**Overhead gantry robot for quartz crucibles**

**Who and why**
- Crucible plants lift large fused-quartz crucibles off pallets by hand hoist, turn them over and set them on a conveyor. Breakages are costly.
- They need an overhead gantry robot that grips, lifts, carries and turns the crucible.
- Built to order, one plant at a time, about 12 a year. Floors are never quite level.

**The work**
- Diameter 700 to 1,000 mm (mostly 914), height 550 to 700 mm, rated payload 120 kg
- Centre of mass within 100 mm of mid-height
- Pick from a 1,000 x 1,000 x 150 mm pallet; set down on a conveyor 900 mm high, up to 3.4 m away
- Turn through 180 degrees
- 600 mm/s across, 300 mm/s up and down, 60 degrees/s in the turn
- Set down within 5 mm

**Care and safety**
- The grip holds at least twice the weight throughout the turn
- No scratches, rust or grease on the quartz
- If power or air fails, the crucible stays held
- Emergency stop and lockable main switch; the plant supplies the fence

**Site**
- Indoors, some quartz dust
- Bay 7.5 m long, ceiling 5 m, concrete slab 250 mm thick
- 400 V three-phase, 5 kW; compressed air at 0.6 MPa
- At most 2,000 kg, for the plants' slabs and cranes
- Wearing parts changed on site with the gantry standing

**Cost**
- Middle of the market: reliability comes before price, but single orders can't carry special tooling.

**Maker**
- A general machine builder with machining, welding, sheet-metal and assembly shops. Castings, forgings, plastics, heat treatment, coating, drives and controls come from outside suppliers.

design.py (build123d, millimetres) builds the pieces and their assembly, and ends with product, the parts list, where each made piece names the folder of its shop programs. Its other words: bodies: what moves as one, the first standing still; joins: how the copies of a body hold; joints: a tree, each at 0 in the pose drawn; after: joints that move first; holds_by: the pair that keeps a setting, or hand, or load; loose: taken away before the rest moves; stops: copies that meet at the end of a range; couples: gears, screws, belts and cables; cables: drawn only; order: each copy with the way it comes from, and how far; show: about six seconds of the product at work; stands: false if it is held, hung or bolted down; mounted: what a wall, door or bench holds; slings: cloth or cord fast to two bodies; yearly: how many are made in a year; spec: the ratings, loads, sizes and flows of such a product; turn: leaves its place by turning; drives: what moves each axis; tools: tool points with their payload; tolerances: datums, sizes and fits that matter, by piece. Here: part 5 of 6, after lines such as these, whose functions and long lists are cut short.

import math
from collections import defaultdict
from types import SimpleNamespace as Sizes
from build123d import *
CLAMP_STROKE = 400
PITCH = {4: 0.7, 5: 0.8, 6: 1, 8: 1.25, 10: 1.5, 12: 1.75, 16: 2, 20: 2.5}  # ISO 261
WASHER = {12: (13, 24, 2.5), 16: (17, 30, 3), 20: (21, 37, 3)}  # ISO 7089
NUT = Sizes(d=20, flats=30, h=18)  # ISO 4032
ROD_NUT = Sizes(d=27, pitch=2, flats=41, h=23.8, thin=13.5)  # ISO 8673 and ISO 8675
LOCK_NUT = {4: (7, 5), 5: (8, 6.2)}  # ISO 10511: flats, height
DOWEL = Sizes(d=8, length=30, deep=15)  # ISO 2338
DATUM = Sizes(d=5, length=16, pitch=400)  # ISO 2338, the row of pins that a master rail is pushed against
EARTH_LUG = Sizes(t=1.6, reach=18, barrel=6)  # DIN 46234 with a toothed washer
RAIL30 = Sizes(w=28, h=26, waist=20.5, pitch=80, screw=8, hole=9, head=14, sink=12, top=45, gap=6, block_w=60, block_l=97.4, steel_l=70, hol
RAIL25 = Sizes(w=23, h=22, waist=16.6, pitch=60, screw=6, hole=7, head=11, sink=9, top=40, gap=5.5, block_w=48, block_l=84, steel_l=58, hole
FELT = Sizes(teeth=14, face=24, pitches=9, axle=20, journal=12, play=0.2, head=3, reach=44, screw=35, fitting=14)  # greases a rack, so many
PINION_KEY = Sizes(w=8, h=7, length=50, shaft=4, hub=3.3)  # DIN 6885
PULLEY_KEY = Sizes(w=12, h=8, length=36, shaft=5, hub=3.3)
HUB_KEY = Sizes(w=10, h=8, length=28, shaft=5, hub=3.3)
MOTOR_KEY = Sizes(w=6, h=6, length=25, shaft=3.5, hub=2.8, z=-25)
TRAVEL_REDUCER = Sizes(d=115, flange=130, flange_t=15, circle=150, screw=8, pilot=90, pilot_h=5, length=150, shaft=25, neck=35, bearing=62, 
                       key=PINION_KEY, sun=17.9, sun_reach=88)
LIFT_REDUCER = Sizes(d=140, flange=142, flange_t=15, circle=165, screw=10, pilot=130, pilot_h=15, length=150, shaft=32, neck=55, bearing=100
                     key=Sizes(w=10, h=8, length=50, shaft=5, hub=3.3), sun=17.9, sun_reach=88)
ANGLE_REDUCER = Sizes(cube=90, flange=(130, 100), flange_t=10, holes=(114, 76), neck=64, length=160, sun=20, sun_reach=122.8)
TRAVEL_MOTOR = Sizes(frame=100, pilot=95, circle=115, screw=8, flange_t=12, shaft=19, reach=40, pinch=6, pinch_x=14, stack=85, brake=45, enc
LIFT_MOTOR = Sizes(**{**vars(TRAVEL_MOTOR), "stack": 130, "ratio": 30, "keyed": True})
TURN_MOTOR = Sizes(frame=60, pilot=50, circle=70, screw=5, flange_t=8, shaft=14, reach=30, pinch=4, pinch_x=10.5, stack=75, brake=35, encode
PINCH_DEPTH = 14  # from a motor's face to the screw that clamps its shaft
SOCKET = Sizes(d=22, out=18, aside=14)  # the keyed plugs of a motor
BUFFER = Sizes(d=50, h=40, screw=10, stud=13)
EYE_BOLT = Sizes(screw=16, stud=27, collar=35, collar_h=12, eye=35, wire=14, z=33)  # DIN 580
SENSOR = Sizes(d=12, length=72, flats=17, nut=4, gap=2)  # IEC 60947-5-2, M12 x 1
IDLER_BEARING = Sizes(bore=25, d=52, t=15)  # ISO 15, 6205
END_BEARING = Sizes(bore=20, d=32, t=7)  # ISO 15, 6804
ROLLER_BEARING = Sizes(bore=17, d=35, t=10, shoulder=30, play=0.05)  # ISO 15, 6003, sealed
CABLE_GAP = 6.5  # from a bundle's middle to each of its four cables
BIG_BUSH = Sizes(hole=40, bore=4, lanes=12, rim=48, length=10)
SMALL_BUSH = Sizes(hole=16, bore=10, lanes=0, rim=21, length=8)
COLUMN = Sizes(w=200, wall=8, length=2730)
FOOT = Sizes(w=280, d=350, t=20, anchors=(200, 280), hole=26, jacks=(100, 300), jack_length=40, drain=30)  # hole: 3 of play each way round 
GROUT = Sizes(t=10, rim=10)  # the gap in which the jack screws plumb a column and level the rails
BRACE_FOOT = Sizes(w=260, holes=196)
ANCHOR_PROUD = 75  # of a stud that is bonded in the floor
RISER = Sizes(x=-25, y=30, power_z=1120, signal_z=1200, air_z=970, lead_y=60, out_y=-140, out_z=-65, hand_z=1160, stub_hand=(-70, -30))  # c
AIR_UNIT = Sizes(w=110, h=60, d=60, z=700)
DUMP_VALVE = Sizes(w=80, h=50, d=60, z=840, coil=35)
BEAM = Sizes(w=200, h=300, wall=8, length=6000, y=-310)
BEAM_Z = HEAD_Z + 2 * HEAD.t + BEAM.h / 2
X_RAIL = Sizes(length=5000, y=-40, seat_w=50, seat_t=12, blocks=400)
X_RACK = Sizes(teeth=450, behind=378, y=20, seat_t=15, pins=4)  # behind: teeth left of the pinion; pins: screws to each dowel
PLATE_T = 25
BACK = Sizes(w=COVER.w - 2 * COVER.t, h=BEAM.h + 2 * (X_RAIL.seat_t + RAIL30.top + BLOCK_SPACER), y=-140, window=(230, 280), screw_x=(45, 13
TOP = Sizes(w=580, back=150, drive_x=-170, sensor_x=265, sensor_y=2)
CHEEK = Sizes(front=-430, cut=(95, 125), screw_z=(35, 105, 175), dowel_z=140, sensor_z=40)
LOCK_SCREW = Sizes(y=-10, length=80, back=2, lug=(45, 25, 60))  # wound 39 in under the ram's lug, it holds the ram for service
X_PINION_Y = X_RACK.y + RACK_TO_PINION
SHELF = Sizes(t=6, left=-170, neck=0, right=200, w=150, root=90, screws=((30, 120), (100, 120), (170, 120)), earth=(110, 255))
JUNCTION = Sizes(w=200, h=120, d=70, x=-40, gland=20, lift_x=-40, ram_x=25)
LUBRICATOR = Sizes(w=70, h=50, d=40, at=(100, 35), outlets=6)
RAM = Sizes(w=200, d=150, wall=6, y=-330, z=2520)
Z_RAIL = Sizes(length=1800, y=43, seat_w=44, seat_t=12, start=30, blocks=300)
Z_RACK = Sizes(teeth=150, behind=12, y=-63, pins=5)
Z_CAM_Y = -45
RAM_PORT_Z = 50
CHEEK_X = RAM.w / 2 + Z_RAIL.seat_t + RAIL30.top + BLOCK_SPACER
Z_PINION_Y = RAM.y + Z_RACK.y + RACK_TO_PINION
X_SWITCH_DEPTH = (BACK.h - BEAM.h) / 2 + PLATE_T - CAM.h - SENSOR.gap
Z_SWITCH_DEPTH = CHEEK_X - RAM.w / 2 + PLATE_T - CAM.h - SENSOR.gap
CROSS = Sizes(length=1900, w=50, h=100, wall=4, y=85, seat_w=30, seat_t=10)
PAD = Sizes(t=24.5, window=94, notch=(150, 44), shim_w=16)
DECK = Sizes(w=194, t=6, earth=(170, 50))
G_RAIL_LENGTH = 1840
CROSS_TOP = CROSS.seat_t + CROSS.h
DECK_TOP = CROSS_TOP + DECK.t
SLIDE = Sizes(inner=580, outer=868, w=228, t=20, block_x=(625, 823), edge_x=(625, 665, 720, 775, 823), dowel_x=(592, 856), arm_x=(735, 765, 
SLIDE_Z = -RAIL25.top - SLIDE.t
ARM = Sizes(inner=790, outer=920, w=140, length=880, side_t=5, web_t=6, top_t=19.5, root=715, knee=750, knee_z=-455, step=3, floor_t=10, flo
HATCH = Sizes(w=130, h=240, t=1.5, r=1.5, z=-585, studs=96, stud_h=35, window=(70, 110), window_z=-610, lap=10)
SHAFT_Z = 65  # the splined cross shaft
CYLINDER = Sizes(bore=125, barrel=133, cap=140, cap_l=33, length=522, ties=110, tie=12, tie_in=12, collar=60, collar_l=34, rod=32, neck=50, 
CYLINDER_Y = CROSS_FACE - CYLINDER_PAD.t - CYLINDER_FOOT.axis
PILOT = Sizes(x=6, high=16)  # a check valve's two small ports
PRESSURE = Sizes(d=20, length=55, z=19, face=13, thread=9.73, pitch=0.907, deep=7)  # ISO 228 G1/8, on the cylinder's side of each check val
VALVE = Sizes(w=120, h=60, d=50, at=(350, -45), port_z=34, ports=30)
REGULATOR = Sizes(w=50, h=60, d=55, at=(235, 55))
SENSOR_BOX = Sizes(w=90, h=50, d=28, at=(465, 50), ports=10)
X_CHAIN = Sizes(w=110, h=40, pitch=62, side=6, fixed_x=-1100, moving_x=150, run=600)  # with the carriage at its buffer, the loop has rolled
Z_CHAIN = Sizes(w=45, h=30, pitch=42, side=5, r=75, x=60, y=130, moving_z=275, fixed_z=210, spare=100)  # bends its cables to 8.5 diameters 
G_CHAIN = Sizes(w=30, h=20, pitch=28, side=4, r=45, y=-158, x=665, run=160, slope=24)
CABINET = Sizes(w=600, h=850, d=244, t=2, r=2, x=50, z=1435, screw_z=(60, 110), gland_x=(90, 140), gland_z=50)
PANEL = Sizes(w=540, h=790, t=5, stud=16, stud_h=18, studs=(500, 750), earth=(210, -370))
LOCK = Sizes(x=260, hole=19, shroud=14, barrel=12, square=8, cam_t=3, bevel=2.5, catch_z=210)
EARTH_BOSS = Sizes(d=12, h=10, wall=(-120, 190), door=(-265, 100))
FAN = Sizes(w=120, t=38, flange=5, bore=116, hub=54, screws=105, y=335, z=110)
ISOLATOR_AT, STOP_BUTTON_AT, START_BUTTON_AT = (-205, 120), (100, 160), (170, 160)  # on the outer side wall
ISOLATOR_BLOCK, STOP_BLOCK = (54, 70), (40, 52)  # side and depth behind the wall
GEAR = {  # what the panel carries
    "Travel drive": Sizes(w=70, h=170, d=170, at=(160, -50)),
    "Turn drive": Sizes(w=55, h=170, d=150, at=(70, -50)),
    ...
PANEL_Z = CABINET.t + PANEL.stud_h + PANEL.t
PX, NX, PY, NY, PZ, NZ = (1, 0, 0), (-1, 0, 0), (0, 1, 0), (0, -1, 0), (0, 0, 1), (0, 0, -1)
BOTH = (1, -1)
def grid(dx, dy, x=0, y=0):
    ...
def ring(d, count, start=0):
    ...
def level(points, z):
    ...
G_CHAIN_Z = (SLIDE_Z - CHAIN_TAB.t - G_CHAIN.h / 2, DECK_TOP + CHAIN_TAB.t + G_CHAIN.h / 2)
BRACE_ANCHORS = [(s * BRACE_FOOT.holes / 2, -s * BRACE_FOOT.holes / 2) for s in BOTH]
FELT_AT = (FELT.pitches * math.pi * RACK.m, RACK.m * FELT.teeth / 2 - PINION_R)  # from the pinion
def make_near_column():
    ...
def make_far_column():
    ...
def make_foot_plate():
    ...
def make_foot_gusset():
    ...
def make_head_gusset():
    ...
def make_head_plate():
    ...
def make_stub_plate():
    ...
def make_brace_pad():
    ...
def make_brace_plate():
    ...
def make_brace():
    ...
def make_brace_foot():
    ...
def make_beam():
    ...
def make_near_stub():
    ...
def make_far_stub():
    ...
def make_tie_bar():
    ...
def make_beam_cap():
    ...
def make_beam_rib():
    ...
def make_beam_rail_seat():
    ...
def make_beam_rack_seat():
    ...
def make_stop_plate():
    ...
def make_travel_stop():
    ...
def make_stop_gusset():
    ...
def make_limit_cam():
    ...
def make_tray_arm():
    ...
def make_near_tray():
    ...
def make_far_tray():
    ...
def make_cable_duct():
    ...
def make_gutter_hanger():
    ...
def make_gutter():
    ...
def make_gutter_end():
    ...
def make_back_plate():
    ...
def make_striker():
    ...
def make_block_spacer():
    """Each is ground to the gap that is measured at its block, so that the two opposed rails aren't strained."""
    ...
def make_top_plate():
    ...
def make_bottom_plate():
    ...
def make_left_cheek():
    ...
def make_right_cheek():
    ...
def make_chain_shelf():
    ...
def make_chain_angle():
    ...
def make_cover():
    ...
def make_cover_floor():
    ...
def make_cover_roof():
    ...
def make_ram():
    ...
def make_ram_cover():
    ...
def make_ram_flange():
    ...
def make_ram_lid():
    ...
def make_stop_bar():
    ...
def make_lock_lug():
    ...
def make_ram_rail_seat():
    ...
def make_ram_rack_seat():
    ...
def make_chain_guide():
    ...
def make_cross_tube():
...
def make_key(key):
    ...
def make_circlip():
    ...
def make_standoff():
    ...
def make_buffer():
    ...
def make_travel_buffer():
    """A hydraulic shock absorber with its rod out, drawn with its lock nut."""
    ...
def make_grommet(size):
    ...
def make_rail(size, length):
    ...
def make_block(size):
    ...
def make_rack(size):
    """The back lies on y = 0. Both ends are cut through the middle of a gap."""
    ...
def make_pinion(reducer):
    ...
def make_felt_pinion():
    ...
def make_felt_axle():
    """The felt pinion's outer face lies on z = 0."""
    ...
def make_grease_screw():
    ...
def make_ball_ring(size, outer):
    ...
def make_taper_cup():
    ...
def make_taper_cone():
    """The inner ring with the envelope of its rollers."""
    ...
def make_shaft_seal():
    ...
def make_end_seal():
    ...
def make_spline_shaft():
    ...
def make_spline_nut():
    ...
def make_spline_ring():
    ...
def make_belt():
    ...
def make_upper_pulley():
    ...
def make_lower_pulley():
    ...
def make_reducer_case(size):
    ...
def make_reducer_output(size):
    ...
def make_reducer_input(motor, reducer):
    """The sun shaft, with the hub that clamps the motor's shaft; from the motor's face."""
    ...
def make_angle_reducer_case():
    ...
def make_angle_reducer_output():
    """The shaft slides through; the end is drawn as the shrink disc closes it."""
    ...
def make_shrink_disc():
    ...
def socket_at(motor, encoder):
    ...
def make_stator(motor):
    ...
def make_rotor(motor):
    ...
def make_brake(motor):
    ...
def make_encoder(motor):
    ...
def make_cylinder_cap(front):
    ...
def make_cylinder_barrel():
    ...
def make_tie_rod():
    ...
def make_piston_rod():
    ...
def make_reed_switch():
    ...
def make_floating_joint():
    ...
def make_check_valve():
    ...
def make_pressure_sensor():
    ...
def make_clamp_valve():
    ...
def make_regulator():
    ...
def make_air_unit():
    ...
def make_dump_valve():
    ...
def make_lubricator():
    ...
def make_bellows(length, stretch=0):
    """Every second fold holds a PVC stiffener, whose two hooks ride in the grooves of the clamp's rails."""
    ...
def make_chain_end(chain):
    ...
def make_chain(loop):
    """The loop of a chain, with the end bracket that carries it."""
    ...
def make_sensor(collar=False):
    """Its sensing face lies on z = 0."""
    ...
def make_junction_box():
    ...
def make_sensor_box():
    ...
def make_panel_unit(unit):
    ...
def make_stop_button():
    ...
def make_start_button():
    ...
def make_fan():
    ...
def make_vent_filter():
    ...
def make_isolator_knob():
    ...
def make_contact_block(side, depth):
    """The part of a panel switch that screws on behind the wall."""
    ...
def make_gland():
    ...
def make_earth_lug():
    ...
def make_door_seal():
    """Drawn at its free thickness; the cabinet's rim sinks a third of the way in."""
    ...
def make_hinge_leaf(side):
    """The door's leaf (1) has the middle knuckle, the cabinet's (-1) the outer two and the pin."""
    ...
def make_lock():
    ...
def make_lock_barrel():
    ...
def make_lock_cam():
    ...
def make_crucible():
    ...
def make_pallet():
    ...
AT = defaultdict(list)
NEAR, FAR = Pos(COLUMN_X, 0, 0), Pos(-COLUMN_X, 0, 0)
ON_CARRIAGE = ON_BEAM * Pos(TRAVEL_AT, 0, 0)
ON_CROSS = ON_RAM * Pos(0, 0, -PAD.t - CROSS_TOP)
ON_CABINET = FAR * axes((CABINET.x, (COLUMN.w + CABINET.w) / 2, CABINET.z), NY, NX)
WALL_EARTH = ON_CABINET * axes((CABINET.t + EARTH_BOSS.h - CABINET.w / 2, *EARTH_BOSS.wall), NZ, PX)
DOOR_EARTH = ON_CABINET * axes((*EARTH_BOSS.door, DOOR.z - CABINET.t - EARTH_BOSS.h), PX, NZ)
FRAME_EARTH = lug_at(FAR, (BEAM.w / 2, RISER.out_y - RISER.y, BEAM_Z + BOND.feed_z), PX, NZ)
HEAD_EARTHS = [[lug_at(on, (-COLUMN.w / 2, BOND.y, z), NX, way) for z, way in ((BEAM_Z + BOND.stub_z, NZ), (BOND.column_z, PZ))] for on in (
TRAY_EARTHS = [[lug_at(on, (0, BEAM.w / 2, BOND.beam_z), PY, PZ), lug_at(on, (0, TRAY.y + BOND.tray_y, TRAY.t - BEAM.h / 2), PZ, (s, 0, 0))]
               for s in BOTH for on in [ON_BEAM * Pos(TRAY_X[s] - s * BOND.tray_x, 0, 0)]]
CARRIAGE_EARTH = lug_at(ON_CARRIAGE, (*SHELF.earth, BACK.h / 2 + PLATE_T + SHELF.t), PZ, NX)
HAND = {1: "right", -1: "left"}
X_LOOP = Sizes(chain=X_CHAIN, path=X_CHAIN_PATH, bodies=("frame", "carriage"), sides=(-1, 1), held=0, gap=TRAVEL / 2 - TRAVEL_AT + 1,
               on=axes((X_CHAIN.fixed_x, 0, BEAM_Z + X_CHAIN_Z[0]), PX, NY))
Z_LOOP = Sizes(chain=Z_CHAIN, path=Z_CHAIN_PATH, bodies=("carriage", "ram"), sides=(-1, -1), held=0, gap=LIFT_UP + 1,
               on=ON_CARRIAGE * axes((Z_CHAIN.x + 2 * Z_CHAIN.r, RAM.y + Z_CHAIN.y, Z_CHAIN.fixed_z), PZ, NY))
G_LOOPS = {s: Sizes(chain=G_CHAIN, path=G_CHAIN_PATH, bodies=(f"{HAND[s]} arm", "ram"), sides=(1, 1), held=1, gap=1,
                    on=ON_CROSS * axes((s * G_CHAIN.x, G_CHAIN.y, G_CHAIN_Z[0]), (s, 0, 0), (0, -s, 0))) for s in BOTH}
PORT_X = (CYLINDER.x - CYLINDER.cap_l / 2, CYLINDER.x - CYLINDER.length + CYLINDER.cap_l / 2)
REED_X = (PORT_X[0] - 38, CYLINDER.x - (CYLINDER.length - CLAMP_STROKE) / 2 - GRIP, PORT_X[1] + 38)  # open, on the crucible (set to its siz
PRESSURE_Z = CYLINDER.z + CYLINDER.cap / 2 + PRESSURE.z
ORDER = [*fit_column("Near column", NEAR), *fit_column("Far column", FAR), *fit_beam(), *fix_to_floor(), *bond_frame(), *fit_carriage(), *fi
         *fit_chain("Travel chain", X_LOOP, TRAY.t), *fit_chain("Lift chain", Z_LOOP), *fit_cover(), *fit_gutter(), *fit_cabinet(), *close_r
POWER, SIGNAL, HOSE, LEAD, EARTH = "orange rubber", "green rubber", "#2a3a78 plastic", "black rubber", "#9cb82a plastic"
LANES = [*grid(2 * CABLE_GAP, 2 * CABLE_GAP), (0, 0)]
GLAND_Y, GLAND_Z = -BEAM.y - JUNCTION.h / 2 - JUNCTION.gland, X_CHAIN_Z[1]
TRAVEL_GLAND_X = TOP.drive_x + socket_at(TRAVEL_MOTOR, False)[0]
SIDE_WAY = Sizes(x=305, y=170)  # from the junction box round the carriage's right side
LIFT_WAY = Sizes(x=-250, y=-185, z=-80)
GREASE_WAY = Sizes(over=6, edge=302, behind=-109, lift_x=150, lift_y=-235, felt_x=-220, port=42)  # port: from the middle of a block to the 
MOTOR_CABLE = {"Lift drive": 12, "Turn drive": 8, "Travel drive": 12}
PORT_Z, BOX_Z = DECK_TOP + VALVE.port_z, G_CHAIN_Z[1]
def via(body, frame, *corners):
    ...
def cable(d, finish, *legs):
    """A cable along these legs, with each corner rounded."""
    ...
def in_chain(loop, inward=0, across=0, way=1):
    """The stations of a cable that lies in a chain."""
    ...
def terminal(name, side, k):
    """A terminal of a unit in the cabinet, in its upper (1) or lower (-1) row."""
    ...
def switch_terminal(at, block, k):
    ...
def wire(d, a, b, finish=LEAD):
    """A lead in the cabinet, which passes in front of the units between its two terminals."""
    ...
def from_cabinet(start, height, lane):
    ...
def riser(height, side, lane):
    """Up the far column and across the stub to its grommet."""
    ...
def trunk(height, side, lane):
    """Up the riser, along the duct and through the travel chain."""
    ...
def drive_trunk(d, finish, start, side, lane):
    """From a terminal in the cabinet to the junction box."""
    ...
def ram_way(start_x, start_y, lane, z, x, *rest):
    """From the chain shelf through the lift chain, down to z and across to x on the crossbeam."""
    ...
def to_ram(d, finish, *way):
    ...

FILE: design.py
def motor_cables(encoder):
    """From the junction box to the power or the encoder plug of each motor."""
    d, finish, s = (7, SIGNAL, -1) if encoder else (MOTOR_CABLE["Lift drive"], POWER, 1)
    x, y, z = socket_at(TRAVEL_MOTOR, encoder)
    x, y, z, over, drop = TRAVEL_GLAND_X, X_PINION_Y + y, BACK.h / 2 + PLATE_T + TRAVEL_REDUCER.length + z + SOCKET.d + 2, 590 + s * 12, SIDE_WAY.y + s * 12
    travel = [(x, GLAND_Y, GLAND_Z + s * CABLE_GAP), (x, drop, GLAND_Z + s * CABLE_GAP), (x, drop, over), (x, y, over), (x, y, z)]
    under, y, x = socket_at(LIFT_MOTOR, encoder)
    gland, side, back, y = JUNCTION.lift_x - s * SOCKET.aside, LIFT_WAY.x - s * SOCKET.aside, LIFT_WAY.y + s * CABLE_GAP, Z_PINION_Y - y
    lift = [(gland, GLAND_Y, GLAND_Z), (gland, back, GLAND_Z), (side, back, GLAND_Z), (side, back, LIFT_WAY.z), (side, y, LIFT_WAY.z), (-CHEEK_X - PLATE_T - LIFT_REDUCER.length - x, y, -under)]
    y, x, z = socket_at(TURN_MOTOR, encoder)
    port, plug = CROSS_TOP + PAD.t + RAM_PORT_Z + s * CABLE_GAP, SHAFT_Z + ANGLE_REDUCER.length + z
    return [cable(d, finish, via("carriage", ON_CARRIAGE, *travel)), cable(d, LEAD, via("carriage", ON_CARRIAGE, *lift)),
            to_ram(d if encoder else MOTOR_CABLE["Turn drive"], LEAD, 3 - encoder, port, -CABLE_GAP, (-CABLE_GAP, y - 8, port), (-x, y, plug - 20), (-x, y, plug))]

def limit_leads(s):
    """The travel switch on that side, and the upper or lower lift switch."""
    high, back = GLAND_Z + 13, GLAND_Y - 20
    gland = TRAVEL_GLAND_X if s < 0 else JUNCTION.ram_x
    x, y, z, side = s * TOP.sensor_x, RAM.y + Z_CAM_Y, s * CHEEK.sensor_z, SIDE_WAY.x + 16
    rise, last = GLAND_Z - 6 - 3 * s, JUNCTION.ram_x + 13
    travel = [(x, TOP.sensor_y, BACK.h / 2 + PLATE_T + SENSOR.length - X_SWITCH_DEPTH), (x, TOP.sensor_y, high), (x, back, high), (gland, back, high), (gland, GLAND_Y, high)]
    lift = [(CHEEK_X + PLATE_T + SENSOR.length - Z_SWITCH_DEPTH, y, z), (side, y, z), (side, y + 100 + z, z), (side, y + 100 + z, rise), (side, back, rise), (last, back, rise), (last, GLAND_Y, rise)]
    return [cable(4, LEAD, via("carriage", ON_CARRIAGE, *way)) for way in (travel, lift)]


def grease_lines():
    """From the lubricator to all eight blocks of the carriage and both felt pinions, and its own lead from the junction box."""
    (x, y), top, way = LUBRICATOR.at, BACK.h / 2 + PLATE_T, GREASE_WAY
    high, low, end, side = top + way.over, BACK.h / 2 - 13, (X_RAIL.blocks + RAIL30.block_l) / 2, RAM.y + Z_RAIL.y + RAIL30.block_w / 2 - 1
    felt_x, felt_y, lift_y, arch = TOP.drive_x + FELT_AT[0], X_PINION_Y + FELT_AT[1], Z_PINION_Y + FELT_AT[1], top + FELT.fitting + 20

    def to_blocks(s):
        edge, lifts = s * way.edge, [(s * (way.lift_x + 2.5 * k), k * Z_RAIL.blocks / 2 + way.port) for k in BOTH]
        return [[(edge, 2 * X_RAIL.y, high), (edge, X_RAIL.y, low), (s * end, X_RAIL.y, low)],
                [(edge, way.behind, high), (edge, way.behind, -low), (edge, X_RAIL.y, -low), (s * end, X_RAIL.y, -low)],
                *[[(at, way.behind + 12 - 5 * k, high + 5), (at, way.lift_y, high + 5), (at, way.lift_y, z), (at, side, z)] for k, (at, z) in enumerate(lifts)]]

    lines = [[(felt_x, -8, high), (felt_x, 30, arch), (felt_x, felt_y, arch), (felt_x, felt_y, top + FELT.fitting)],
             [(way.felt_x, -16, high + 12), (way.felt_x, lift_y, high + 12), (way.felt_x, lift_y, FELT_AT[0]), (-CHEEK_X - PLATE_T - FELT.fitting, lift_y, FELT_AT[0])],
             *to_blocks(-1), *to_blocks(1)[::-1]]
    outlets = [x + (k - (len(lines) - 1) / 2) * LUBRICATOR.outlets for k in range(len(lines))]
    lead = [(JUNCTION.ram_x - 13, GLAND_Y), (JUNCTION.ram_x - 13, SHELF.root), (x, SHELF.root), (x, y + LUBRICATOR.h / 2)]
    return [cable(4, LEAD, via("carriage", ON_CARRIAGE, *level(lead, GLAND_Z))),
            *[cable(4, "white plastic", via("carriage", ON_CARRIAGE, (at, y - LUBRICATOR.h / 2, line[0][2]), (at, *line[0][1:]), *line)) for at, line in zip(outlets, lines)]]


def from_sensor_box(port, y, *rest):
    x = SENSOR_BOX.at[0] + port * SENSOR_BOX.ports
    return via("ram", ON_CROSS, (x, SENSOR_BOX.at[1] - SENSOR_BOX.h / 2, BOX_Z), (x, y, BOX_Z), *rest)


def crucible_lead(s):
    turn_x, down_x, port, eye = s * (G_CHAIN.x - 25), s * (ARM.outer - 40), SLIDE_Z + ARM.port_z, SLIDE_Z + ARM.eye_z
    way = [(turn_x, G_CHAIN.y, G_CHAIN_Z[0]), (turn_x, 0, port), (down_x, 0, port), (down_x, -s * 50, port - 100), (down_x, -s * 50, eye + 80), (down_x, 0, eye),
           (s * (ARM.inner + SENSOR.length - SENSOR.nut - 2), 0, eye)]
    return cable(4, LEAD, from_sensor_box(3 + s / 2, G_CHAIN.y), in_chain(G_LOOPS[s], way=-1), via(f"{HAND[s]} arm", ON_CROSS, *way))


def clamp_lines():
    (valve_x, valve_y), (regulator_x, regulator_y), (box_x, box_y) = VALVE.at, REGULATOR.at, SENSOR_BOX.at
    front, rear, mouth, bypass = valve_x + VALVE.ports / 2, valve_x - VALVE.ports / 2, valve_y - VALVE.h / 2 - 12, CYLINDER_Y + 35
    hoses = ([(regulator_x, regulator_y - REGULATOR.h / 2), (regulator_x, valve_y), (valve_x - VALVE.w / 2, valve_y)],
             [(front, mouth), (front, CYLINDER_Y), (PORT_X[0] + 26, CYLINDER_Y)],
             [(rear, mouth), (rear, bypass), (PORT_X[0] - 60, bypass), (PORT_X[0] - 200, CYLINDER_Y), (PORT_X[1] + 26, CYLINDER_Y)])
    reeds = [(x, CYLINDER_Y + CYLINDER.ties / 2 + 6 * (1 - k)) for k, x in enumerate(REED_X)]
    pilots = [(PORT_X[0] + s * PILOT.x, PORT_X[1] - s * PILOT.x, PORT_Z + PILOT.high, 17 + 3 * s) for s in BOTH]
    gauges = [(x - PRESSURE.length, CYLINDER_Y + 30 - 5 * k) for k, x in enumerate(PORT_X)]
    switch_y = regulator_y + 15
    return [to_ram(8, LEAD, 0, BOX_Z, box_x, (box_x, box_y + SENSOR_BOX.h / 2, BOX_Z)),
            *[cable(10, HOSE, via("ram", ON_CROSS, *level(way, PORT_Z))) for way in hoses],
            *[cable(4, HOSE, via("ram", ON_CROSS, (a, CYLINDER_Y, z), (a, CYLINDER_Y, z + rise), (b, CYLINDER_Y, z + rise), (b, CYLINDER_Y, z))) for a, b, z, rise in pilots],
            cable(4, LEAD, via("ram", ON_CROSS, (box_x - SENSOR_BOX.w / 2, switch_y, BOX_Z), (regulator_x + REGULATOR.w / 2, switch_y, BOX_Z))),
            cable(5, LEAD, from_sensor_box(-3.5, valve_y, (valve_x + VALVE.w / 2, valve_y, BOX_Z))),
            *[cable(4, LEAD, from_sensor_box(k + 0.5, y, (x, y, PRESSURE_Z), (x, CYLINDER_Y + PRESSURE.d / 2, PRESSURE_Z))) for k, (x, y) in enumerate(gauges)],
            *[cable(3, LEAD, from_sensor_box(k - 2.5, y, (x, y, BOX_Z), (x, y, CYLINDER.z + CYLINDER.ties / 2 + 12))) for k, (x, y) in enumerate(reeds)]]


def supply_lines():
    x, y, half = -COLUMN.w / 2 - AIR_UNIT.d / 2, -RISER.y - CABLE_GAP, AIR_UNIT.w / 2
    strip, floor, (regulator_x, regulator_y) = GEAR["Terminals"], 7 - CABINET.z, REGULATOR.at
    port, (a, b) = DUMP_VALVE.w / 2, LANES[1]
    onward = via("frame", FAR, (x, port, DUMP_VALVE.z), (x, 2 * port, DUMP_VALVE.z), (x - 30, 2 * port, RISER.air_z), (x - 30, y, RISER.air_z))
    coil = [(RISER.x + a, RISER.lead_y, RISER.power_z + b), (RISER.x + a, RISER.lead_y, RISER.air_z), (x, RISER.lead_y, RISER.air_z), (x, 0, RISER.air_z), (x, 0, DUMP_VALVE.z + DUMP_VALVE.h / 2 + DUMP_VALVE.coil)]
    past_box = ram_way(X_CHAIN.moving_x - 45, y - BEAM.y, 1, PORT_Z, regulator_x, (regulator_x, regulator_y + REGULATOR.h / 2, PORT_Z))
    return [*[cable(14, LEAD, via("frame", ON_CABINET, (-CABINET.w, floor, CABINET.gland_z + k * CABINET.d), (at, floor, CABINET.gland_z), (at, strip.at[1] - strip.h / 2, CABINET.gland_z)))
              for k, at in enumerate(CABINET.gland_x)],
            cable(10, HOSE, via("frame", FAR, (x - 40, 1000, 5), (x - 40, half + 35, 5), (x, half + 35, AIR_UNIT.z), (x, half, AIR_UNIT.z))),
            cable(10, HOSE, via("frame", FAR, (x, -half, AIR_UNIT.z), (x, -2 * half, AIR_UNIT.z), (x, -2 * half, DUMP_VALVE.z), (x, -port, DUMP_VALVE.z))),
            cable(6, LEAD, from_cabinet(terminal("Signal terminals", -1, -2), RISER.power_z, 1), via("frame", FAR, *coil)),
            cable(10, HOSE, onward, trunk(RISER.air_z, -1, 1), past_box)]


def earth_wires():
    """To the cabinet's panel, wall and door, and through both chains to the crossbeam."""
    (x, y, z), (lug_x, lug_y), (deck_x, deck_y) = terminal("Terminals", 1, -1), PANEL.earth, DECK.earth
    eye, turn_y = EARTH_LUG.barrel / 2 + 0.5, lug_y + 2 * EARTH_LUG.reach
    barrel, (u, v, w) = [(0, EARTH_LUG.reach + k, eye) for k in (0, 25)], terminal("Terminals", 1, 4)
    return [cable(4, EARTH, via("frame", WALL_EARTH, *barrel), via("frame", ON_CABINET, (-230, EARTH_BOSS.wall[0] + 43, EARTH_BOSS.wall[1]), (-200, v, EARTH_BOSS.wall[1]), (u, v, EARTH_BOSS.wall[1]), (u, v, w))),
            cable(4, EARTH, via("frame", WALL_EARTH, *barrel, (0, 110, 70)), via("door", DOOR_EARTH, *barrel[::-1])),
            cable(4, EARTH, via("frame", ON_CABINET, (x, y, z), (x, y, z + 16), (lug_x, turn_y, z + 16), (lug_x, turn_y, PANEL_Z + eye), (lug_x, lug_y + EARTH_LUG.reach, PANEL_Z + eye))),
            drive_trunk(4, EARTH, terminal("Terminals", -1, -1), 1, 4), to_ram(4, EARTH, 4, DECK_TOP + eye, deck_x, (deck_x, deck_y + EARTH_LUG.reach, DECK_TOP + eye))]


def bonding_wires():
    """From the cabinet to the beam; from the beam to each column and tray; from the junction box to the carriage."""
    eye, reach = EARTH_LUG.barrel / 2 + 0.5, EARTH_LUG.reach
    tail = [(0, reach, eye), (0, reach + 14, eye), (0, reach + 32, 36)]
    feed = via("frame", FAR, *riser(RISER.power_z, -1, 4), (BEAM.w / 2 + 30, RISER.out_y - RISER.y, BEAM_Z + RISER.out_z))
    return [cable(4, EARTH, from_cabinet(terminal("Terminals", -1, -2), RISER.power_z, 4), feed, via("frame", FRAME_EARTH, *tail[1::-1])),
            *[cable(4, EARTH, via("frame", a, *tail), via("frame", b, *tail[::-1])) for a, b in HEAD_EARTHS + TRAY_EARTHS],
            cable(4, EARTH, via("carriage", CARRIAGE_EARTH, tail[0], (0, SHELF.earth[0] - JUNCTION.x - JUNCTION.w / 2, eye)))]


def cabinet_wires():
    drives, t = list(MOTOR_CABLE), terminal
    fan = (CABINET.t + FAN.t - FAN.flange / 2 - CABINET.w / 2, -FAN.y, FAN.z + FAN.w / 2)
    branches = [fan, *[t(drive, 1, 2) for drive in drives], t("Signal terminals", 1, 0), t("Controller", 1, 0), t("Safety relay", 1, 0), t("Safety relay", 1, 4)]
    return [wire(8, t("Terminals", 1, 0), switch_terminal(ISOLATOR_AT, ISOLATOR_BLOCK, -1)), wire(8, switch_terminal(ISOLATOR_AT, ISOLATOR_BLOCK, 1), t("Breaker", 1, 0)),
            wire(8, t("Breaker", -1, 1), t("Mains filter", -1, 2)), wire(8, t("Mains filter", 1, -1), t("Contactors", 1, 0)), wire(5, t("Breaker", -1, -1), t("Power supply", -1, 2)),
            wire(6, t("Braking resistor", -1, 0), t("Lift drive", -1, 2)),
            wire(7, t("Power supply", 1, -1), t("Circuit protector", 1, 0)), *[wire(5, t("Circuit protector", -1, k), end) for k, end in enumerate(branches)],
            wire(5, switch_terminal(STOP_BUTTON_AT, STOP_BLOCK, 0), t("Safety relay", -1, 0)), wire(4, t("Safety relay", -1, 1), t("Contactors", 1, -1)),
            wire(4, switch_terminal(START_BUTTON_AT, STOP_BLOCK, 0), t("Safety relay", 1, 1)), wire(4, t("Safety relay", 1, 2), t("Controller", 1, -1)),
            wire(5, t("Terminals", 1, 6), t("Safety relay", -1, 0)), wire(5, t("Terminals", 1, 7), t("Controller", -1, 2)),
            wire(4, t("Controller", 1, -2), t("Safety relay", 1, 3)), wire(4, t("Safety relay", -1, 3), t("Signal terminals", 1, 3)),  # the clamp valve's coils
            wire(5, t("Safety relay", -1, 4), t("Signal terminals", 1, -2)),  # the dump valve's coil and its monitor
            wire(8, t("Controller", -1, 0), t("Signal terminals", 1, 1)),
            *[wire(7, t("Contactors", -1, 3 * k), t(drive, 1, -1)) for k, drive in enumerate(drives)],
            *[wire(5, t("Controller", -1, 5 + 4 * k), t(drive, 1, 0), SIGNAL) for k, drive in enumerate(drives)],
            *[wire(3, t("Safety relay", -1, 2), t(drive, 1, 1)) for drive in drives],
            *[drive_trunk(MOTOR_CABLE[drive], POWER, t(drive, -1, 0), -1, lane) for lane, drive in zip((0, 3, 2), drives)],
            *[drive_trunk(7, SIGNAL, t(drive, -1, -1), 1, k) for k, drive in enumerate(drives)], drive_trunk(10, LEAD, t("Signal terminals", -1, 0), 1, 3)]


def copies(name, piece):
    return [spot * piece for spot in AT[name]]


if __name__ == "__main__":
    assembly = Compound(children=[
        *copies("Near column", make_near_column()),  # Near column
        *copies("Foot plate", make_foot_plate()),  # Foot plate
        *copies("Foot gusset", make_foot_gusset()),  # Foot gusset
        *copies("Head plate", make_head_plate()),  # Head plate
        *copies("Head gusset", make_head_gusset()),  # Head gusset
        *copies("Brace pad", make_brace_pad()),  # Brace pad
        *copies("Brace plate", make_brace_plate()),  # Brace plate
        *copies("Brace foot", make_brace_foot()),  # Brace foot
        *copies("Brace", make_brace()),  # Brace
        *copies("Washer M12", make_ring(*WASHER[12])),  # Washer M12
        *copies("Hex bolt M12x30", make_hex_bolt(12, 30)),  # Hex bolt M12x30
        *copies("Anchor stud", make_anchor()),  # Anchor stud
        *copies("Washer M20", make_ring(*WASHER[20])),  # Washer M20
        *copies("Nut M20", make_nut(NUT.d, NUT.flats, NUT.h)),  # Nut M20
        *copies("Column grout", make_grout(FOOT.w, FOOT.d, grid(*FOOT.anchors), grid(*FOOT.jacks))),  # Column grout
        *copies("Brace grout", make_grout(BRACE_FOOT.w, BRACE_FOOT.w, BRACE_ANCHORS)),  # Brace grout
        *copies("Far column", make_far_column()),  # Far column
        *copies("Beam", make_beam()),  # Beam
        *copies("Beam rib", make_beam_rib()),  # Beam rib
        *copies("Beam cap", make_beam_cap()),  # Beam cap
        *copies("Near stub", make_near_stub()),  # Near stub
        *copies("Far stub", make_far_stub()),  # Far stub
        *copies("Tie bar", make_tie_bar()),  # Tie bar
        *copies("Riser cover", make_ram_cover()),  # Riser cover
        *copies("Stub plate", make_stub_plate()),  # Stub plate
        *copies("Beam rail seat", make_beam_rail_seat()),  # Beam rail seat
        *copies("Beam rack seat", make_beam_rack_seat()),  # Beam rack seat
        *copies("Limit cam", make_limit_cam()),  # Limit cam
        *copies("Tray arm", make_tray_arm()),  # Tray arm
        *copies("Gutter hanger", make_gutter_hanger()),  # Gutter hanger
        *copies("Cable duct", make_cable_duct()),  # Cable duct
        *copies("Large grommet", make_grommet(BIG_BUSH)),  # Large grommet
        *copies("Dowel", make_dowel()),  # Dowel
        *copies("Datum pin", make_dowel(DATUM)),  # Datum pin
        *copies("Stop plate", make_stop_plate()),  # Stop plate
        *copies("Travel stop", make_travel_stop()),  # Travel stop
        *copies("Stop gusset", make_stop_gusset()),  # Stop gusset
        *copies("Travel rail", make_rail(RAIL30, X_RAIL.length)),  # Travel rail
        *copies("Cap screw M8x25", make_cap_screw(8, 25)),  # Cap screw M8x25
        *copies("Travel rack", make_rack(X_RACK)),  # Travel rack
        *copies("Cap screw M8x30", make_cap_screw(8, 30)),  # Cap screw M8x30
        *copies("Buffer", make_buffer()),  # Buffer
        *copies("Travel buffer", make_travel_buffer()),  # Travel buffer
        *copies("Washer M16", make_ring(*WASHER[16])),  # Washer M16
        *copies("Hex bolt M16x40", make_hex_bolt(16, 40)),  # Hex bolt M16x40
        *copies("Near tray", make_near_tray()),  # Near tray
        *copies("Far tray", make_far_tray()),  # Far tray
        *copies("Button screw M8x12", make_button_screw(8, 12)),  # Button screw M8x12
        *copies("Back plate", make_back_plate()),  # Back plate
        *copies("Striker", make_striker()),  # Striker
        *copies("Cap screw M12x60", make_cap_screw(12, 60)),  # Cap screw M12x60
        *copies("Right cheek", make_right_cheek()),  # Right cheek
        *copies("Left cheek", make_left_cheek()),  # Left cheek
        *copies("Cap screw M10x45", make_cap_screw(10, 45)),  # Cap screw M10x45
        *copies("Chain angle", make_chain_angle()),  # Chain angle
        *copies("Cap screw M6x20", make_cap_screw(6, 20)),  # Cap screw M6x20
        *copies("Top plate", make_top_plate()),  # Top plate
        *copies("Bottom plate", make_bottom_plate()),  # Bottom plate
        *copies("Travel block", make_block(RAIL30)),  # Travel block
        *copies("Block spacer", make_block_spacer()),  # Block spacer
        *copies("Limit switch", make_sensor()),  # Limit switch
        *copies("Switch nut", make_nut(SENSOR.d, SENSOR.flats, SENSOR.nut)),  # Switch nut
        *copies("Travel reducer case", make_reducer_case(TRAVEL_REDUCER)),  # Travel reducer case
        *copies("Travel reducer output", make_reducer_output(TRAVEL_REDUCER)),  # Travel reducer output
        *copies("Travel reducer input", make_reducer_input(TRAVEL_MOTOR, TRAVEL_REDUCER)),  # Travel reducer input
        *copies("Pinion key", make_key(PINION_KEY)),  # Pinion key
        *copies("Pinion", make_pinion(TRAVEL_REDUCER)),  # Pinion
        *copies("Shaft washer", make_shaft_washer()),  # Shaft washer
        *copies("Button screw M10x20", make_button_screw(10, 20)),  # Button screw M10x20
        *copies("Travel motor stator", make_stator(TRAVEL_MOTOR)),  # Travel motor stator
        *copies("Travel motor brake", make_brake(TRAVEL_MOTOR)),  # Travel motor brake
        *copies("Travel motor encoder", make_encoder(TRAVEL_MOTOR)),  # Travel motor encoder
        *copies("Travel motor rotor", make_rotor(TRAVEL_MOTOR)),  # Travel motor rotor
        *copies("Cap screw M6x16", make_cap_screw(6, 16)),  # Cap screw M6x16
        *copies("Chain shelf", make_chain_shelf()),  # Chain shelf
        *copies("Cap screw M8x20", make_cap_screw(8, 20)),  # Cap screw M8x20
        *copies("Junction box", make_junction_box()),  # Junction box
        *copies("Lubricator", make_lubricator()),  # Lubricator
        *copies("Felt axle", make_felt_axle()),  # Felt axle
        *copies("Felt pinion", make_felt_pinion()),  # Felt pinion
        *copies("Grease screw", make_grease_screw()),  # Grease screw
        *copies("Button screw M5x8", make_button_screw(5, 8)),  # Button screw M5x8
        *copies("Ram", make_ram()),  # Ram
        *copies("Ram flange", make_ram_flange()),  # Ram flange
        *copies("Ram lid", make_ram_lid()),  # Ram lid
        *copies("Ram rail seat", make_ram_rail_seat()),  # Ram rail seat
        *copies("Ram rack seat", make_ram_rack_seat()),  # Ram rack seat
        *copies("Chain guide", make_chain_guide()),  # Chain guide
        *copies("Lift block", make_block(RAIL30)),  # Lift block
        *copies("Lift rail", make_rail(RAIL30, Z_RAIL.length)),  # Lift rail
        *copies("Lift rack", make_rack(Z_RACK)),  # Lift rack
        *copies("Stop bar", make_stop_bar()),  # Stop bar
        *copies("Eye bolt", make_eye_bolt()),  # Eye bolt
        *copies("Lock lug", make_lock_lug()),  # Lock lug
        *copies("Hex bolt M20x80", make_hex_bolt(NUT.d, LOCK_SCREW.length)),  # Hex bolt M20x80
        *copies("Cap screw M12x40", make_cap_screw(12, 40)),  # Cap screw M12x40
        *copies("Lift reducer case", make_reducer_case(LIFT_REDUCER)),  # Lift reducer case
        *copies("Lift reducer output", make_reducer_output(LIFT_REDUCER)),  # Lift reducer output
        *copies("Lift reducer input", make_reducer_input(LIFT_MOTOR, LIFT_REDUCER)),  # Lift reducer input
        *copies("Lift pinion key", make_key(LIFT_REDUCER.key)),  # Lift pinion key
        *copies("Lift pinion", make_pinion(LIFT_REDUCER)),  # Lift pinion
        *copies("Lift washer", make_lift_washer()),  # Lift washer
        *copies("Cap screw M10x30", make_cap_screw(10, 30)),  # Cap screw M10x30
        *copies("Motor key", make_key(MOTOR_KEY)),  # Motor key
        *copies("Lift motor stator", make_stator(LIFT_MOTOR)),  # Lift motor stator
        *copies("Lift motor brake", make_brake(LIFT_MOTOR)),  # Lift motor brake
        *copies("Lift motor encoder", make_encoder(LIFT_MOTOR)),  # Lift motor encoder
        *copies("Lift motor rotor", make_rotor(LIFT_MOTOR)),  # Lift motor rotor
        *copies("Cross tube", make_cross_tube()),  # Cross tube
        *copies("Cross rail seat", make_cross_rail_seat()),  # Cross rail seat
        *copies("Idler bridge", make_idler_bridge()),  # Idler bridge
        *copies("Cross pad", make_cross_pad()),  # Cross pad
        *copies("Right deck", make_right_deck()),  # Right deck
        *copies("Left deck", make_left_deck()),  # Left deck
        *copies("Tube plug", make_tube_plug()),  # Tube plug
        *copies("Cylinder pad", make_cylinder_pad()),  # Cylinder pad
        *copies("Turn reducer case", make_angle_reducer_case()),  # Turn reducer case
        *copies("Turn reducer output", make_angle_reducer_output()),  # Turn reducer output
        *copies("Turn reducer input", make_reducer_input(TURN_MOTOR, ANGLE_REDUCER)),  # Turn reducer input
        *copies("Reducer shim", make_reducer_shim()),  # Reducer shim
        *copies("Shrink disc", make_shrink_disc()),  # Shrink disc
        *copies("Spline shaft", make_spline_shaft()),  # Spline shaft
        *copies("End plate", make_end_plate()),  # End plate
        *copies("End bearing outer ring", make_ball_ring(END_BEARING, True)),  # End bearing outer ring
        *copies("End bearing inner ring", make_ball_ring(END_BEARING, False)),  # End bearing inner ring
        *copies("End bellows", make_bellows(CROSS.length / 2 - SLIDE.outer, CLAMP_STROKE)),  # End bellows
        *copies("Middle bellows", make_bellows(2 * SLIDE.inner)),  # Middle bellows
        *copies("Idler", make_idler()),  # Idler
        *copies("Idler axle", make_idler_axle()),  # Idler axle
        *copies("Idler bearing outer ring", make_ball_ring(IDLER_BEARING, True)),  # Idler bearing outer ring
        *copies("Idler bearing inner ring", make_ball_ring(IDLER_BEARING, False)),  # Idler bearing inner ring
        *copies("Circlip", make_circlip()),  # Circlip
        *copies("Rack guide", make_rack_guide()),  # Rack guide
        *copies("Button screw M5x16", make_button_screw(5, 16)),  # Button screw M5x16
        *copies("Button screw M10x45", make_button_screw(10, 45)),  # Button screw M10x45
        *copies("Arm top", make_arm_top()),  # Arm top
        *copies("Inner web", make_inner_web()),  # Inner web
        *copies("Outer web", make_outer_web()),  # Outer web
        *copies("Arm side", make_arm_side()),  # Arm side
        *copies("Small grommet", make_grommet(SMALL_BUSH)),  # Small grommet
        *copies("Spline nut", make_spline_nut()),  # Spline nut
        *copies("Upper pulley", make_upper_pulley()),  # Upper pulley
        *copies("Cap screw M5x50", make_cap_screw(5, 50)),  # Cap screw M5x50
        *copies("Slide", make_slide()),  # Slide
        *copies("Nut bracket", make_nut_bracket()),  # Nut bracket
        *copies("Cap screw M10x25", make_cap_screw(10, 25)),  # Cap screw M10x25
        *copies("Clamp block", make_block(RAIL25)),  # Clamp block
        *copies("Tension post", make_tension_post()),  # Tension post
        *copies("Tension roller", make_tension_roller()),  # Tension roller
        *copies("Tension sleeve", make_tension_sleeve()),  # Tension sleeve
        *copies("Tension block", make_tension_block()),  # Tension block
        *copies("Tension lug", make_tension_lug()),  # Tension lug
        *copies("Spline ring", make_spline_ring()),  # Spline ring
        *copies("Cap screw M5x16", make_cap_screw(5, 16)),  # Cap screw M5x16
        *copies("Button screw M10x30", make_button_screw(10, 30)),  # Button screw M10x30
        *copies("Belt", make_belt()),  # Belt
        *copies("Taper bearing cup", make_taper_cup()),  # Taper bearing cup
        *copies("Taper bearing cone", make_taper_cone()),  # Taper bearing cone
        *copies("Inner housing", make_inner_housing()),  # Inner housing
        *copies("Outer housing", make_outer_housing()),  # Outer housing
        *copies("Housing shim", make_housing_shim()),  # Housing shim
        *copies("Shaft seal", make_shaft_seal()),  # Shaft seal
        *copies("End seal", make_end_seal()),  # End seal
        *copies("Spindle", make_spindle()),  # Spindle
        *copies("Lower pulley", make_lower_pulley()),  # Lower pulley
        *copies("Spindle spacer", make_spindle_spacer()),  # Spindle spacer
        *copies("Pulley key", make_key(PULLEY_KEY)),  # Pulley key
        *copies("Hub key", make_key(HUB_KEY)),  # Hub key
        *copies("Arm floor", make_arm_floor()),  # Arm floor
        *copies("Standoff", make_standoff()),  # Standoff
        *copies("Hatch", make_hatch()),  # Hatch
        *copies("Crucible sensor", make_sensor(collar=True)),  # Crucible sensor
        *copies("Roller core", make_roller_core()),  # Roller core
        *copies("Roller tyre", make_roller_tyre()),  # Roller tyre
        *copies("Roller axle", make_roller_axle()),  # Roller axle
        *copies("Roller ring", make_roller_ring()),  # Roller ring
        *copies("Roller bearing outer ring", make_ball_ring(ROLLER_BEARING, True)),  # Roller bearing outer ring
        *copies("Roller bearing inner ring", make_ball_ring(ROLLER_BEARING, False)),  # Roller bearing inner ring
        *copies("Pad hub", make_pad_hub()),  # Pad hub
        *copies("Pad bow", make_pad_bow()),  # Pad bow
        *copies("Pad post", make_pad_post()),  # Pad post
        *copies("Button screw M8x16", make_button_screw(8, 16)),  # Button screw M8x16
        *copies("Hub cap", make_hub_cap()),  # Hub cap
        *copies("Rack shoe", make_rack_shoe()),  # Rack shoe
        *copies("Centring rack", make_centring_rack()),  # Centring rack
        *copies("Cap screw M6x40", make_cap_screw(6, 40)),  # Cap screw M6x40
        *copies("Skirt", make_skirt()),  # Skirt
        *copies("Drive cheek", make_drive_cheek()),  # Drive cheek
        *copies("Rod lug", make_rod_lug()),  # Rod lug
        *copies("Lug gusset", make_lug_gusset()),  # Lug gusset
        *copies("Chain tab", make_chain_tab()),  # Chain tab
        *copies("Button screw M5x10", make_button_screw(5, 10)),  # Button screw M5x10
        *copies("Window cover", make_window_cover()),  # Window cover
        *copies("Clamp rail", make_rail(RAIL25, G_RAIL_LENGTH)),  # Clamp rail
        *copies("Turn motor stator", make_stator(TURN_MOTOR)),  # Turn motor stator
        *copies("Turn motor brake", make_brake(TURN_MOTOR)),  # Turn motor brake
        *copies("Turn motor encoder", make_encoder(TURN_MOTOR)),  # Turn motor encoder
        *copies("Turn motor rotor", make_rotor(TURN_MOTOR)),  # Turn motor rotor
        *copies("Cap screw M4x12", make_cap_screw(4, 12)),  # Cap screw M4x12
        *copies("Button screw M8x25", make_button_screw(8, 25)),  # Button screw M8x25
        *copies("Piston rod", make_piston_rod()),  # Piston rod
        *copies("Cylinder front cap", make_cylinder_cap(True)),  # Cylinder front cap
        *copies("Cylinder rear cap", make_cylinder_cap(False)),  # Cylinder rear cap
        *copies("Cylinder barrel", make_cylinder_barrel()),  # Cylinder barrel
        *copies("Cylinder tie rod", make_tie_rod()),  # Cylinder tie rod
        *copies("Reed switch", make_reed_switch()),  # Reed switch
        *copies("Thin rod nut", make_nut(ROD_NUT.d, ROD_NUT.flats, ROD_NUT.thin)),  # Thin rod nut
        *copies("Rod nut", make_nut(ROD_NUT.d, ROD_NUT.flats, ROD_NUT.h)),  # Rod nut
        *copies("Floating joint", make_floating_joint()),  # Floating joint
        *copies("Set screw M4x6", make_set_screw(4, 6)),  # Set screw M4x6
        *copies("Cylinder foot", make_cylinder_foot()),  # Cylinder foot
        *copies("Cap screw M12x25", make_cap_screw(12, 25)),  # Cap screw M12x25
        *copies("Check valve", make_check_valve()),  # Check valve
        *copies("Pressure sensor", make_pressure_sensor()),  # Pressure sensor
        *copies("Clamp valve", make_clamp_valve()),  # Clamp valve
        *copies("Regulator", make_regulator()),  # Regulator
        *copies("Sensor box", make_sensor_box()),  # Sensor box
        *copies("Earth lug", make_earth_lug()),  # Earth lug
        *copies("Clamp chain", make_chain(G_LOOPS[1])),  # Clamp chain
        *copies("Clamp chain end", make_chain_end(G_CHAIN)),  # Clamp chain end
        *copies("Ram cover", make_ram_cover()),  # Ram cover
        *copies("Travel chain", make_chain(X_LOOP)),  # Travel chain
        *copies("Travel chain end", make_chain_end(X_CHAIN)),  # Travel chain end
        *copies("Button screw M5x12", make_button_screw(5, 12)),  # Button screw M5x12
        *copies("Lock nut M5", make_nut(5, *LOCK_NUT[5])),  # Lock nut M5

        *copies("Lift chain", make_chain(Z_LOOP)),  # Lift chain
        *copies("Lift chain end", make_chain_end(Z_CHAIN)),  # Lift chain end
        *copies("Cover", make_cover()),  # Cover
        *copies("Cover floor", make_cover_floor()),  # Cover floor
        *copies("Cover roof", make_cover_roof()),  # Cover roof
        *copies("Gutter", make_gutter()),  # Gutter
        *copies("Gutter end", make_gutter_end()),  # Gutter end
        *copies("Cabinet", make_cabinet()),  # Cabinet
        *copies("Cabinet roof", make_cabinet_roof()),  # Cabinet roof
        *copies("Cabinet floor", make_cabinet_floor()),  # Cabinet floor
        *copies("Panel stud", make_panel_stud()),  # Panel stud
        *copies("Door catch", make_door_catch()),  # Door catch
        *copies("Cabinet strap", make_cabinet_strap()),  # Cabinet strap
        *copies("Hinge bar", make_hinge_bar()),  # Hinge bar
        *copies("Earth boss", make_earth_boss()),  # Earth boss
        *copies("Panel", make_panel()),  # Panel
        *copies("Travel drive", make_panel_unit(GEAR["Travel drive"])),  # Travel drive
        *copies("Turn drive", make_panel_unit(GEAR["Turn drive"])),  # Turn drive
        *copies("Lift drive", make_panel_unit(GEAR["Lift drive"])),  # Lift drive
        *copies("Braking resistor", make_panel_unit(GEAR["Braking resistor"])),  # Braking resistor
        *copies("Mains filter", make_panel_unit(GEAR["Mains filter"])),  # Mains filter
        *copies("Breaker", make_panel_unit(GEAR["Breaker"])),  # Breaker
        *copies("Contactors", make_panel_unit(GEAR["Contactors"])),  # Contactors
        *copies("Power supply", make_panel_unit(GEAR["Power supply"])),  # Power supply
        *copies("Controller", make_panel_unit(GEAR["Controller"])),  # Controller
        *copies("Safety relay", make_panel_unit(GEAR["Safety relay"])),  # Safety relay
        *copies("Terminals", make_panel_unit(GEAR["Terminals"])),  # Terminals
        *copies("Signal terminals", make_panel_unit(GEAR["Signal terminals"])),  # Signal terminals
        *copies("Circuit protector", make_panel_unit(GEAR["Circuit protector"])),  # Circuit protector
        *copies("Fan", make_fan()),  # Fan
        *copies("Vent filter", make_vent_filter()),  # Vent filter
        *copies("Cap screw M4x25", make_cap_screw(4, 25)),  # Cap screw M4x25
        *copies("Lock nut M4", make_nut(4, *LOCK_NUT[4])),  # Lock nut M4
        *copies("Cap screw M4x20", make_cap_screw(4, 20)),  # Cap screw M4x20
        *copies("Isolator knob", make_isolator_knob()),  # Isolator knob
        *copies("Stop button", make_stop_button()),  # Stop button
        *copies("Start button", make_start_button()),  # Start button
        *copies("Isolator", make_contact_block(*ISOLATOR_BLOCK)),  # Isolator
        *copies("Stop contacts", make_contact_block(*STOP_BLOCK)),  # Stop contacts
        *copies("Start contacts", make_contact_block(*STOP_BLOCK)),  # Start contacts
        *copies("Gland", make_gland()),  # Gland
        *copies("Gland nut", make_nut(25, 32, 6)),  # Gland nut
        *copies("Cabinet door", make_cabinet_door()),  # Cabinet door
        *copies("Door seal", make_door_seal()),  # Door seal
        *copies("Lock barrel", make_lock_barrel()),  # Lock barrel
        *copies("Lock cam", make_lock_cam()),  # Lock cam
        *copies("Cabinet leaf", make_hinge_leaf(-1)),  # Cabinet leaf
        *copies("Lock", make_lock()),  # Lock
        *copies("Lock nut", make_nut(LOCK.hole, 24, 4)),  # Lock nut
        *copies("Door leaf", make_hinge_leaf(1)),  # Door leaf
        *copies("Button screw M4x8", make_button_screw(4, 8)),  # Button screw M4x8
        *copies("Air unit", make_air_unit()),  # Air unit
        *copies("Dump valve", make_dump_valve()),  # Dump valve
        *copies("Crucible", make_crucible()),  # Crucible
        *copies("Pallet", make_pallet()),  # Pallet
    ])


# ================================================================ parts list
STEEL, SHEET, C45, STAINLESS, ACETAL, LIGHT = "mild steel S235", "steel DC01", "steel C45", "stainless steel 304", "acetal (POM)", "aluminium 6061-T6"
HARD, GEAR_STEEL = "bearing steel 100Cr6", "alloy steel 42CrMo4"
GREY, YELLOW, PALE, BLACK = "#4b4f57 paint", "#e5a02e paint", "#b4b6b1 paint", "black paint"
BRIGHT, BLUED, ZINC, PLASTIC = "steel", "blackened steel", "zinc steel", "black plastic"


def made(material, finish, *names):
    return {name: {"folder": name.lower().replace(" ", "_"), "material": material, "finish": finish} for name in names}


def unit(name, material, finish, grams, threads=()):
    return {"bought": name, "material": material, "finish": finish, "grams": round(grams), **({"threads": list(threads)} if threads else {})}


def tapped(points, out, d, depth, pitch=None, male=False):
    """Threads that run in from points on a face that looks along out."""
    return [{"male": male, "d": d, "pitch": pitch or PITCH[d], "from": list(p), "to": [a - depth * b for a, b in zip(p, out)]} for p in points]


def stud(d, start, length, pitch=None):
    return tapped([(0, 0, start)], PZ, d, length, pitch, male=True)


def guide(axis, size, length, name, block_grams):
    return {f"{axis} rail": unit(f"{name} x {length}", HARD, BRIGHT, size.kg_m * length),
            f"{axis} block": unit(f"{name} x {length}", HARD, BRIGHT, block_grams, tapped(level(grid(size.holes, size.holes), size.top), PZ, size.screw, size.deep))}


def servo(axis, name, *grams):
    parts = (("stator", LIGHT, BLACK), ("rotor", C45, BRIGHT), ("brake", STEEL, BLACK), ("encoder", "PA6-GF30", PLASTIC))
    return {f"{axis} motor {part}": unit(name, material, finish, g) for (part, material, finish), g in zip(parts, grams)}


def reducer(axis, name, motor, size, grams):
    shaft_end = tapped([(0, 0, -size.reach)], NZ, 10, 22) if size is not ANGLE_REDUCER else ()
    return {f"{axis} reducer case": unit(name, GEAR_STEEL, BLACK, grams[0], tapped(level(ring(motor.circle, 4, 45), size.length), PZ, motor.screw, 2 * motor.screw)),
            f"{axis} reducer output": unit(name, GEAR_STEEL, BRIGHT, grams[1], shaft_end),
            f"{axis} reducer input": unit(name, GEAR_STEEL, BRIGHT, grams[2], tapped([(motor.pinch_x, -1, -PINCH_DEPTH)], PY, motor.pinch, 2 * motor.pinch))}


STANDARDS = {"Cap screw": "ISO4762", "Button screw": "ISO7380", "Hex bolt": "ISO4017", "Set screw": "ISO4026", "Washer": "ISO7089", "Nut": "ISO4032", "Lock nut": "ISO10511"}
CAP_THREADS = tapped(level(grid(CYLINDER.ties, CYLINDER.ties), 0), PZ, CYLINDER.tie, CYLINDER.cap_l) + tapped([(0, CYLINDER.cap / 2, -CYLINDER.cap_l / 2)], PY, 20.96, 12, 1.814)
AIR_CYLINDER = "air cylinder SC 125 x 400, 10 bar, double-acting, cushioned, with three reed switches 24 V 50 mA"
BALL_SPLINE = "rotary ball spline 25 x 1914 with two nuts in support bearings"
TAPER_BEARING = "taper roller bearing 30208"
FELT_PINION = "felt lubricating pinion module 3, 14 teeth, on its hollow axle"
MAIN_SWITCH = "lockable main switch, 3 poles, 400 V 25 A"
EMERGENCY_STOP = "emergency stop button 22 mm, two break contacts, 24 V 3 A"
RESET = "push button 22 mm, one make contact, 24 V 3 A"
CAM_LOCK = "quarter-turn cam lock M19 with double-bit insert"
DOOR_HINGE = "stepped cabinet hinge 50 x 44"

PIECES = {
    **made(STEEL, GREY, "Near column", "Far column", "Foot plate", "Foot gusset", "Head plate", "Head gusset", "Brace pad", "Brace plate", "Brace", "Brace foot",
           "Beam", "Beam rib", "Beam cap", "Near stub", "Far stub", "Stub plate", "Beam rail seat", "Beam rack seat", "Limit cam", "Tray arm", "Gutter hanger", "Travel stop", "Stop gusset", "Tie bar"),
    **made(SHEET, GREY, "Near tray", "Far tray", "Cable duct", "Gutter", "Gutter end"),
    "Riser cover": {"folder": "ram_cover", "material": SHEET, "finish": GREY},
    **made(STEEL, BLUED, "Back plate", "Top plate", "Bottom plate", "Right cheek", "Left cheek", "Chain shelf", "Chain angle", "Cylinder foot", "Chain tab",
           "Nut bracket", "Rack shoe", "Inner housing", "Spindle spacer", "Tension post", "Tension roller", "Tension sleeve", "Tension block", "Idler axle", "Striker"),
    **made(STEEL, BRIGHT, "Block spacer"),
    **made(SHEET, YELLOW, "Cover", "Cover floor", "Cover roof", "Hatch", "Window cover", "Ram cover", "Skirt"),
    **made(STEEL, YELLOW, "Ram", "Ram flange", "Ram lid", "Ram rail seat", "Ram rack seat", "Chain guide", "Stop plate", "Stop bar", "Lock lug",
           "Cross tube", "Cross rail seat", "Cross pad", "Idler bridge", "Right deck", "Left deck", "Tube plug", "Cylinder pad", "End plate",
           "Slide", "Arm top", "Arm side", "Inner web", "Outer web", "Arm floor", "Outer housing", "Tension lug"),
    **made("structural steel S355", YELLOW, "Drive cheek", "Rod lug", "Lug gusset"),
    **made("wear steel 450 HB", BLUED, "Shaft washer", "Lift washer"),
    **made(GEAR_STEEL, BLUED, "Idler", "Centring rack"),  # from bar that is sold hardened and tempered
    **made(C45, BRIGHT, "Spindle"),
    **made(STAINLESS, "stainless steel", "Pad hub", "Hub cap", "Pad bow", "Pad post", "Roller core", "Roller axle", "Roller ring", "Housing shim", "Reducer shim"),
    **made("TPU", "#d4d27c plastic", "Roller tyre"),
    **made(ACETAL, PLASTIC, "Rack guide"),
    **made(SHEET, PALE, "Cabinet", "Cabinet roof", "Cabinet floor", "Cabinet door"),
    **made(STEEL, PALE, "Panel stud", "Door catch", "Hinge bar", "Cabinet strap", "Earth boss"),
    **made(STEEL, ZINC, "Panel"),

    **{name: {"bought": f"{STANDARDS[kind]} {size}"} for name in AT for kind, _, size in [name.rpartition(" ")] if kind in STANDARDS and size[0] == "M"},
    "Anchor stud": {"bought": "bonded anchor M20 x 245, class 8.8, with its resin capsule", "material": C45, "finish": ZINC, "threads": stud(NUT.d, 0, ANCHOR_PROUD - GROUT.t)},
    "Column grout": unit("epoxy machine grout, poured under a column's foot", "resin", "#9a9a94 plastic", 2100),
    "Brace grout": unit("epoxy machine grout, poured under a brace's foot", "resin", "#9a9a94 plastic", 1500),
    "Eye bolt": unit("lifting eye bolt DIN 580 M16, 700 kg", STEEL, ZINC, 280, stud(EYE_BOLT.screw, 0, EYE_BOLT.stud)),
    "Rod nut": unit("hexagon nut ISO 8673 M27 x 2", C45, ZINC, 165, tapped([(0, 0, 0)], NZ, ROD_NUT.d, ROD_NUT.h, ROD_NUT.pitch)),
    "Thin rod nut": unit("thin hexagon nut ISO 8675 M27 x 2", C45, ZINC, 95, tapped([(0, 0, 0)], NZ, ROD_NUT.d, ROD_NUT.thin, ROD_NUT.pitch)),
    "Dowel": {"bought": f"ISO2338 {DOWEL.d}x{DOWEL.length}"},
    "Datum pin": {"bought": f"ISO2338 {DATUM.d}x{DATUM.length}"},
    **{name: unit(f"parallel key DIN 6885 A {key.w} x {key.h} x {key.length}", C45, BRIGHT, grams)
       for name, key, grams in (("Pinion key", PINION_KEY, 21), ("Pulley key", PULLEY_KEY, 25), ("Hub key", HUB_KEY, 16), ("Lift pinion key", LIFT_REDUCER.key, 30), ("Motor key", MOTOR_KEY, 7))},
    "Circlip": {**unit("internal circlip DIN 472 52 x 2", "spring steel", BLUED, 11), "flexible": True},
    "Standoff": unit("hexagon standoff M5 x 35, male and female", STEEL, ZINC, 15, stud(5, 0, 8) + tapped([(0, 0, HATCH.stud_h)], PZ, 5, 10)),
    "Buffer": unit("rubber crane buffer 50 x 40, 90 J, its M10 stud cut to 13", "rubber NR", "black rubber", 130, stud(BUFFER.screw, 0, BUFFER.stud)),
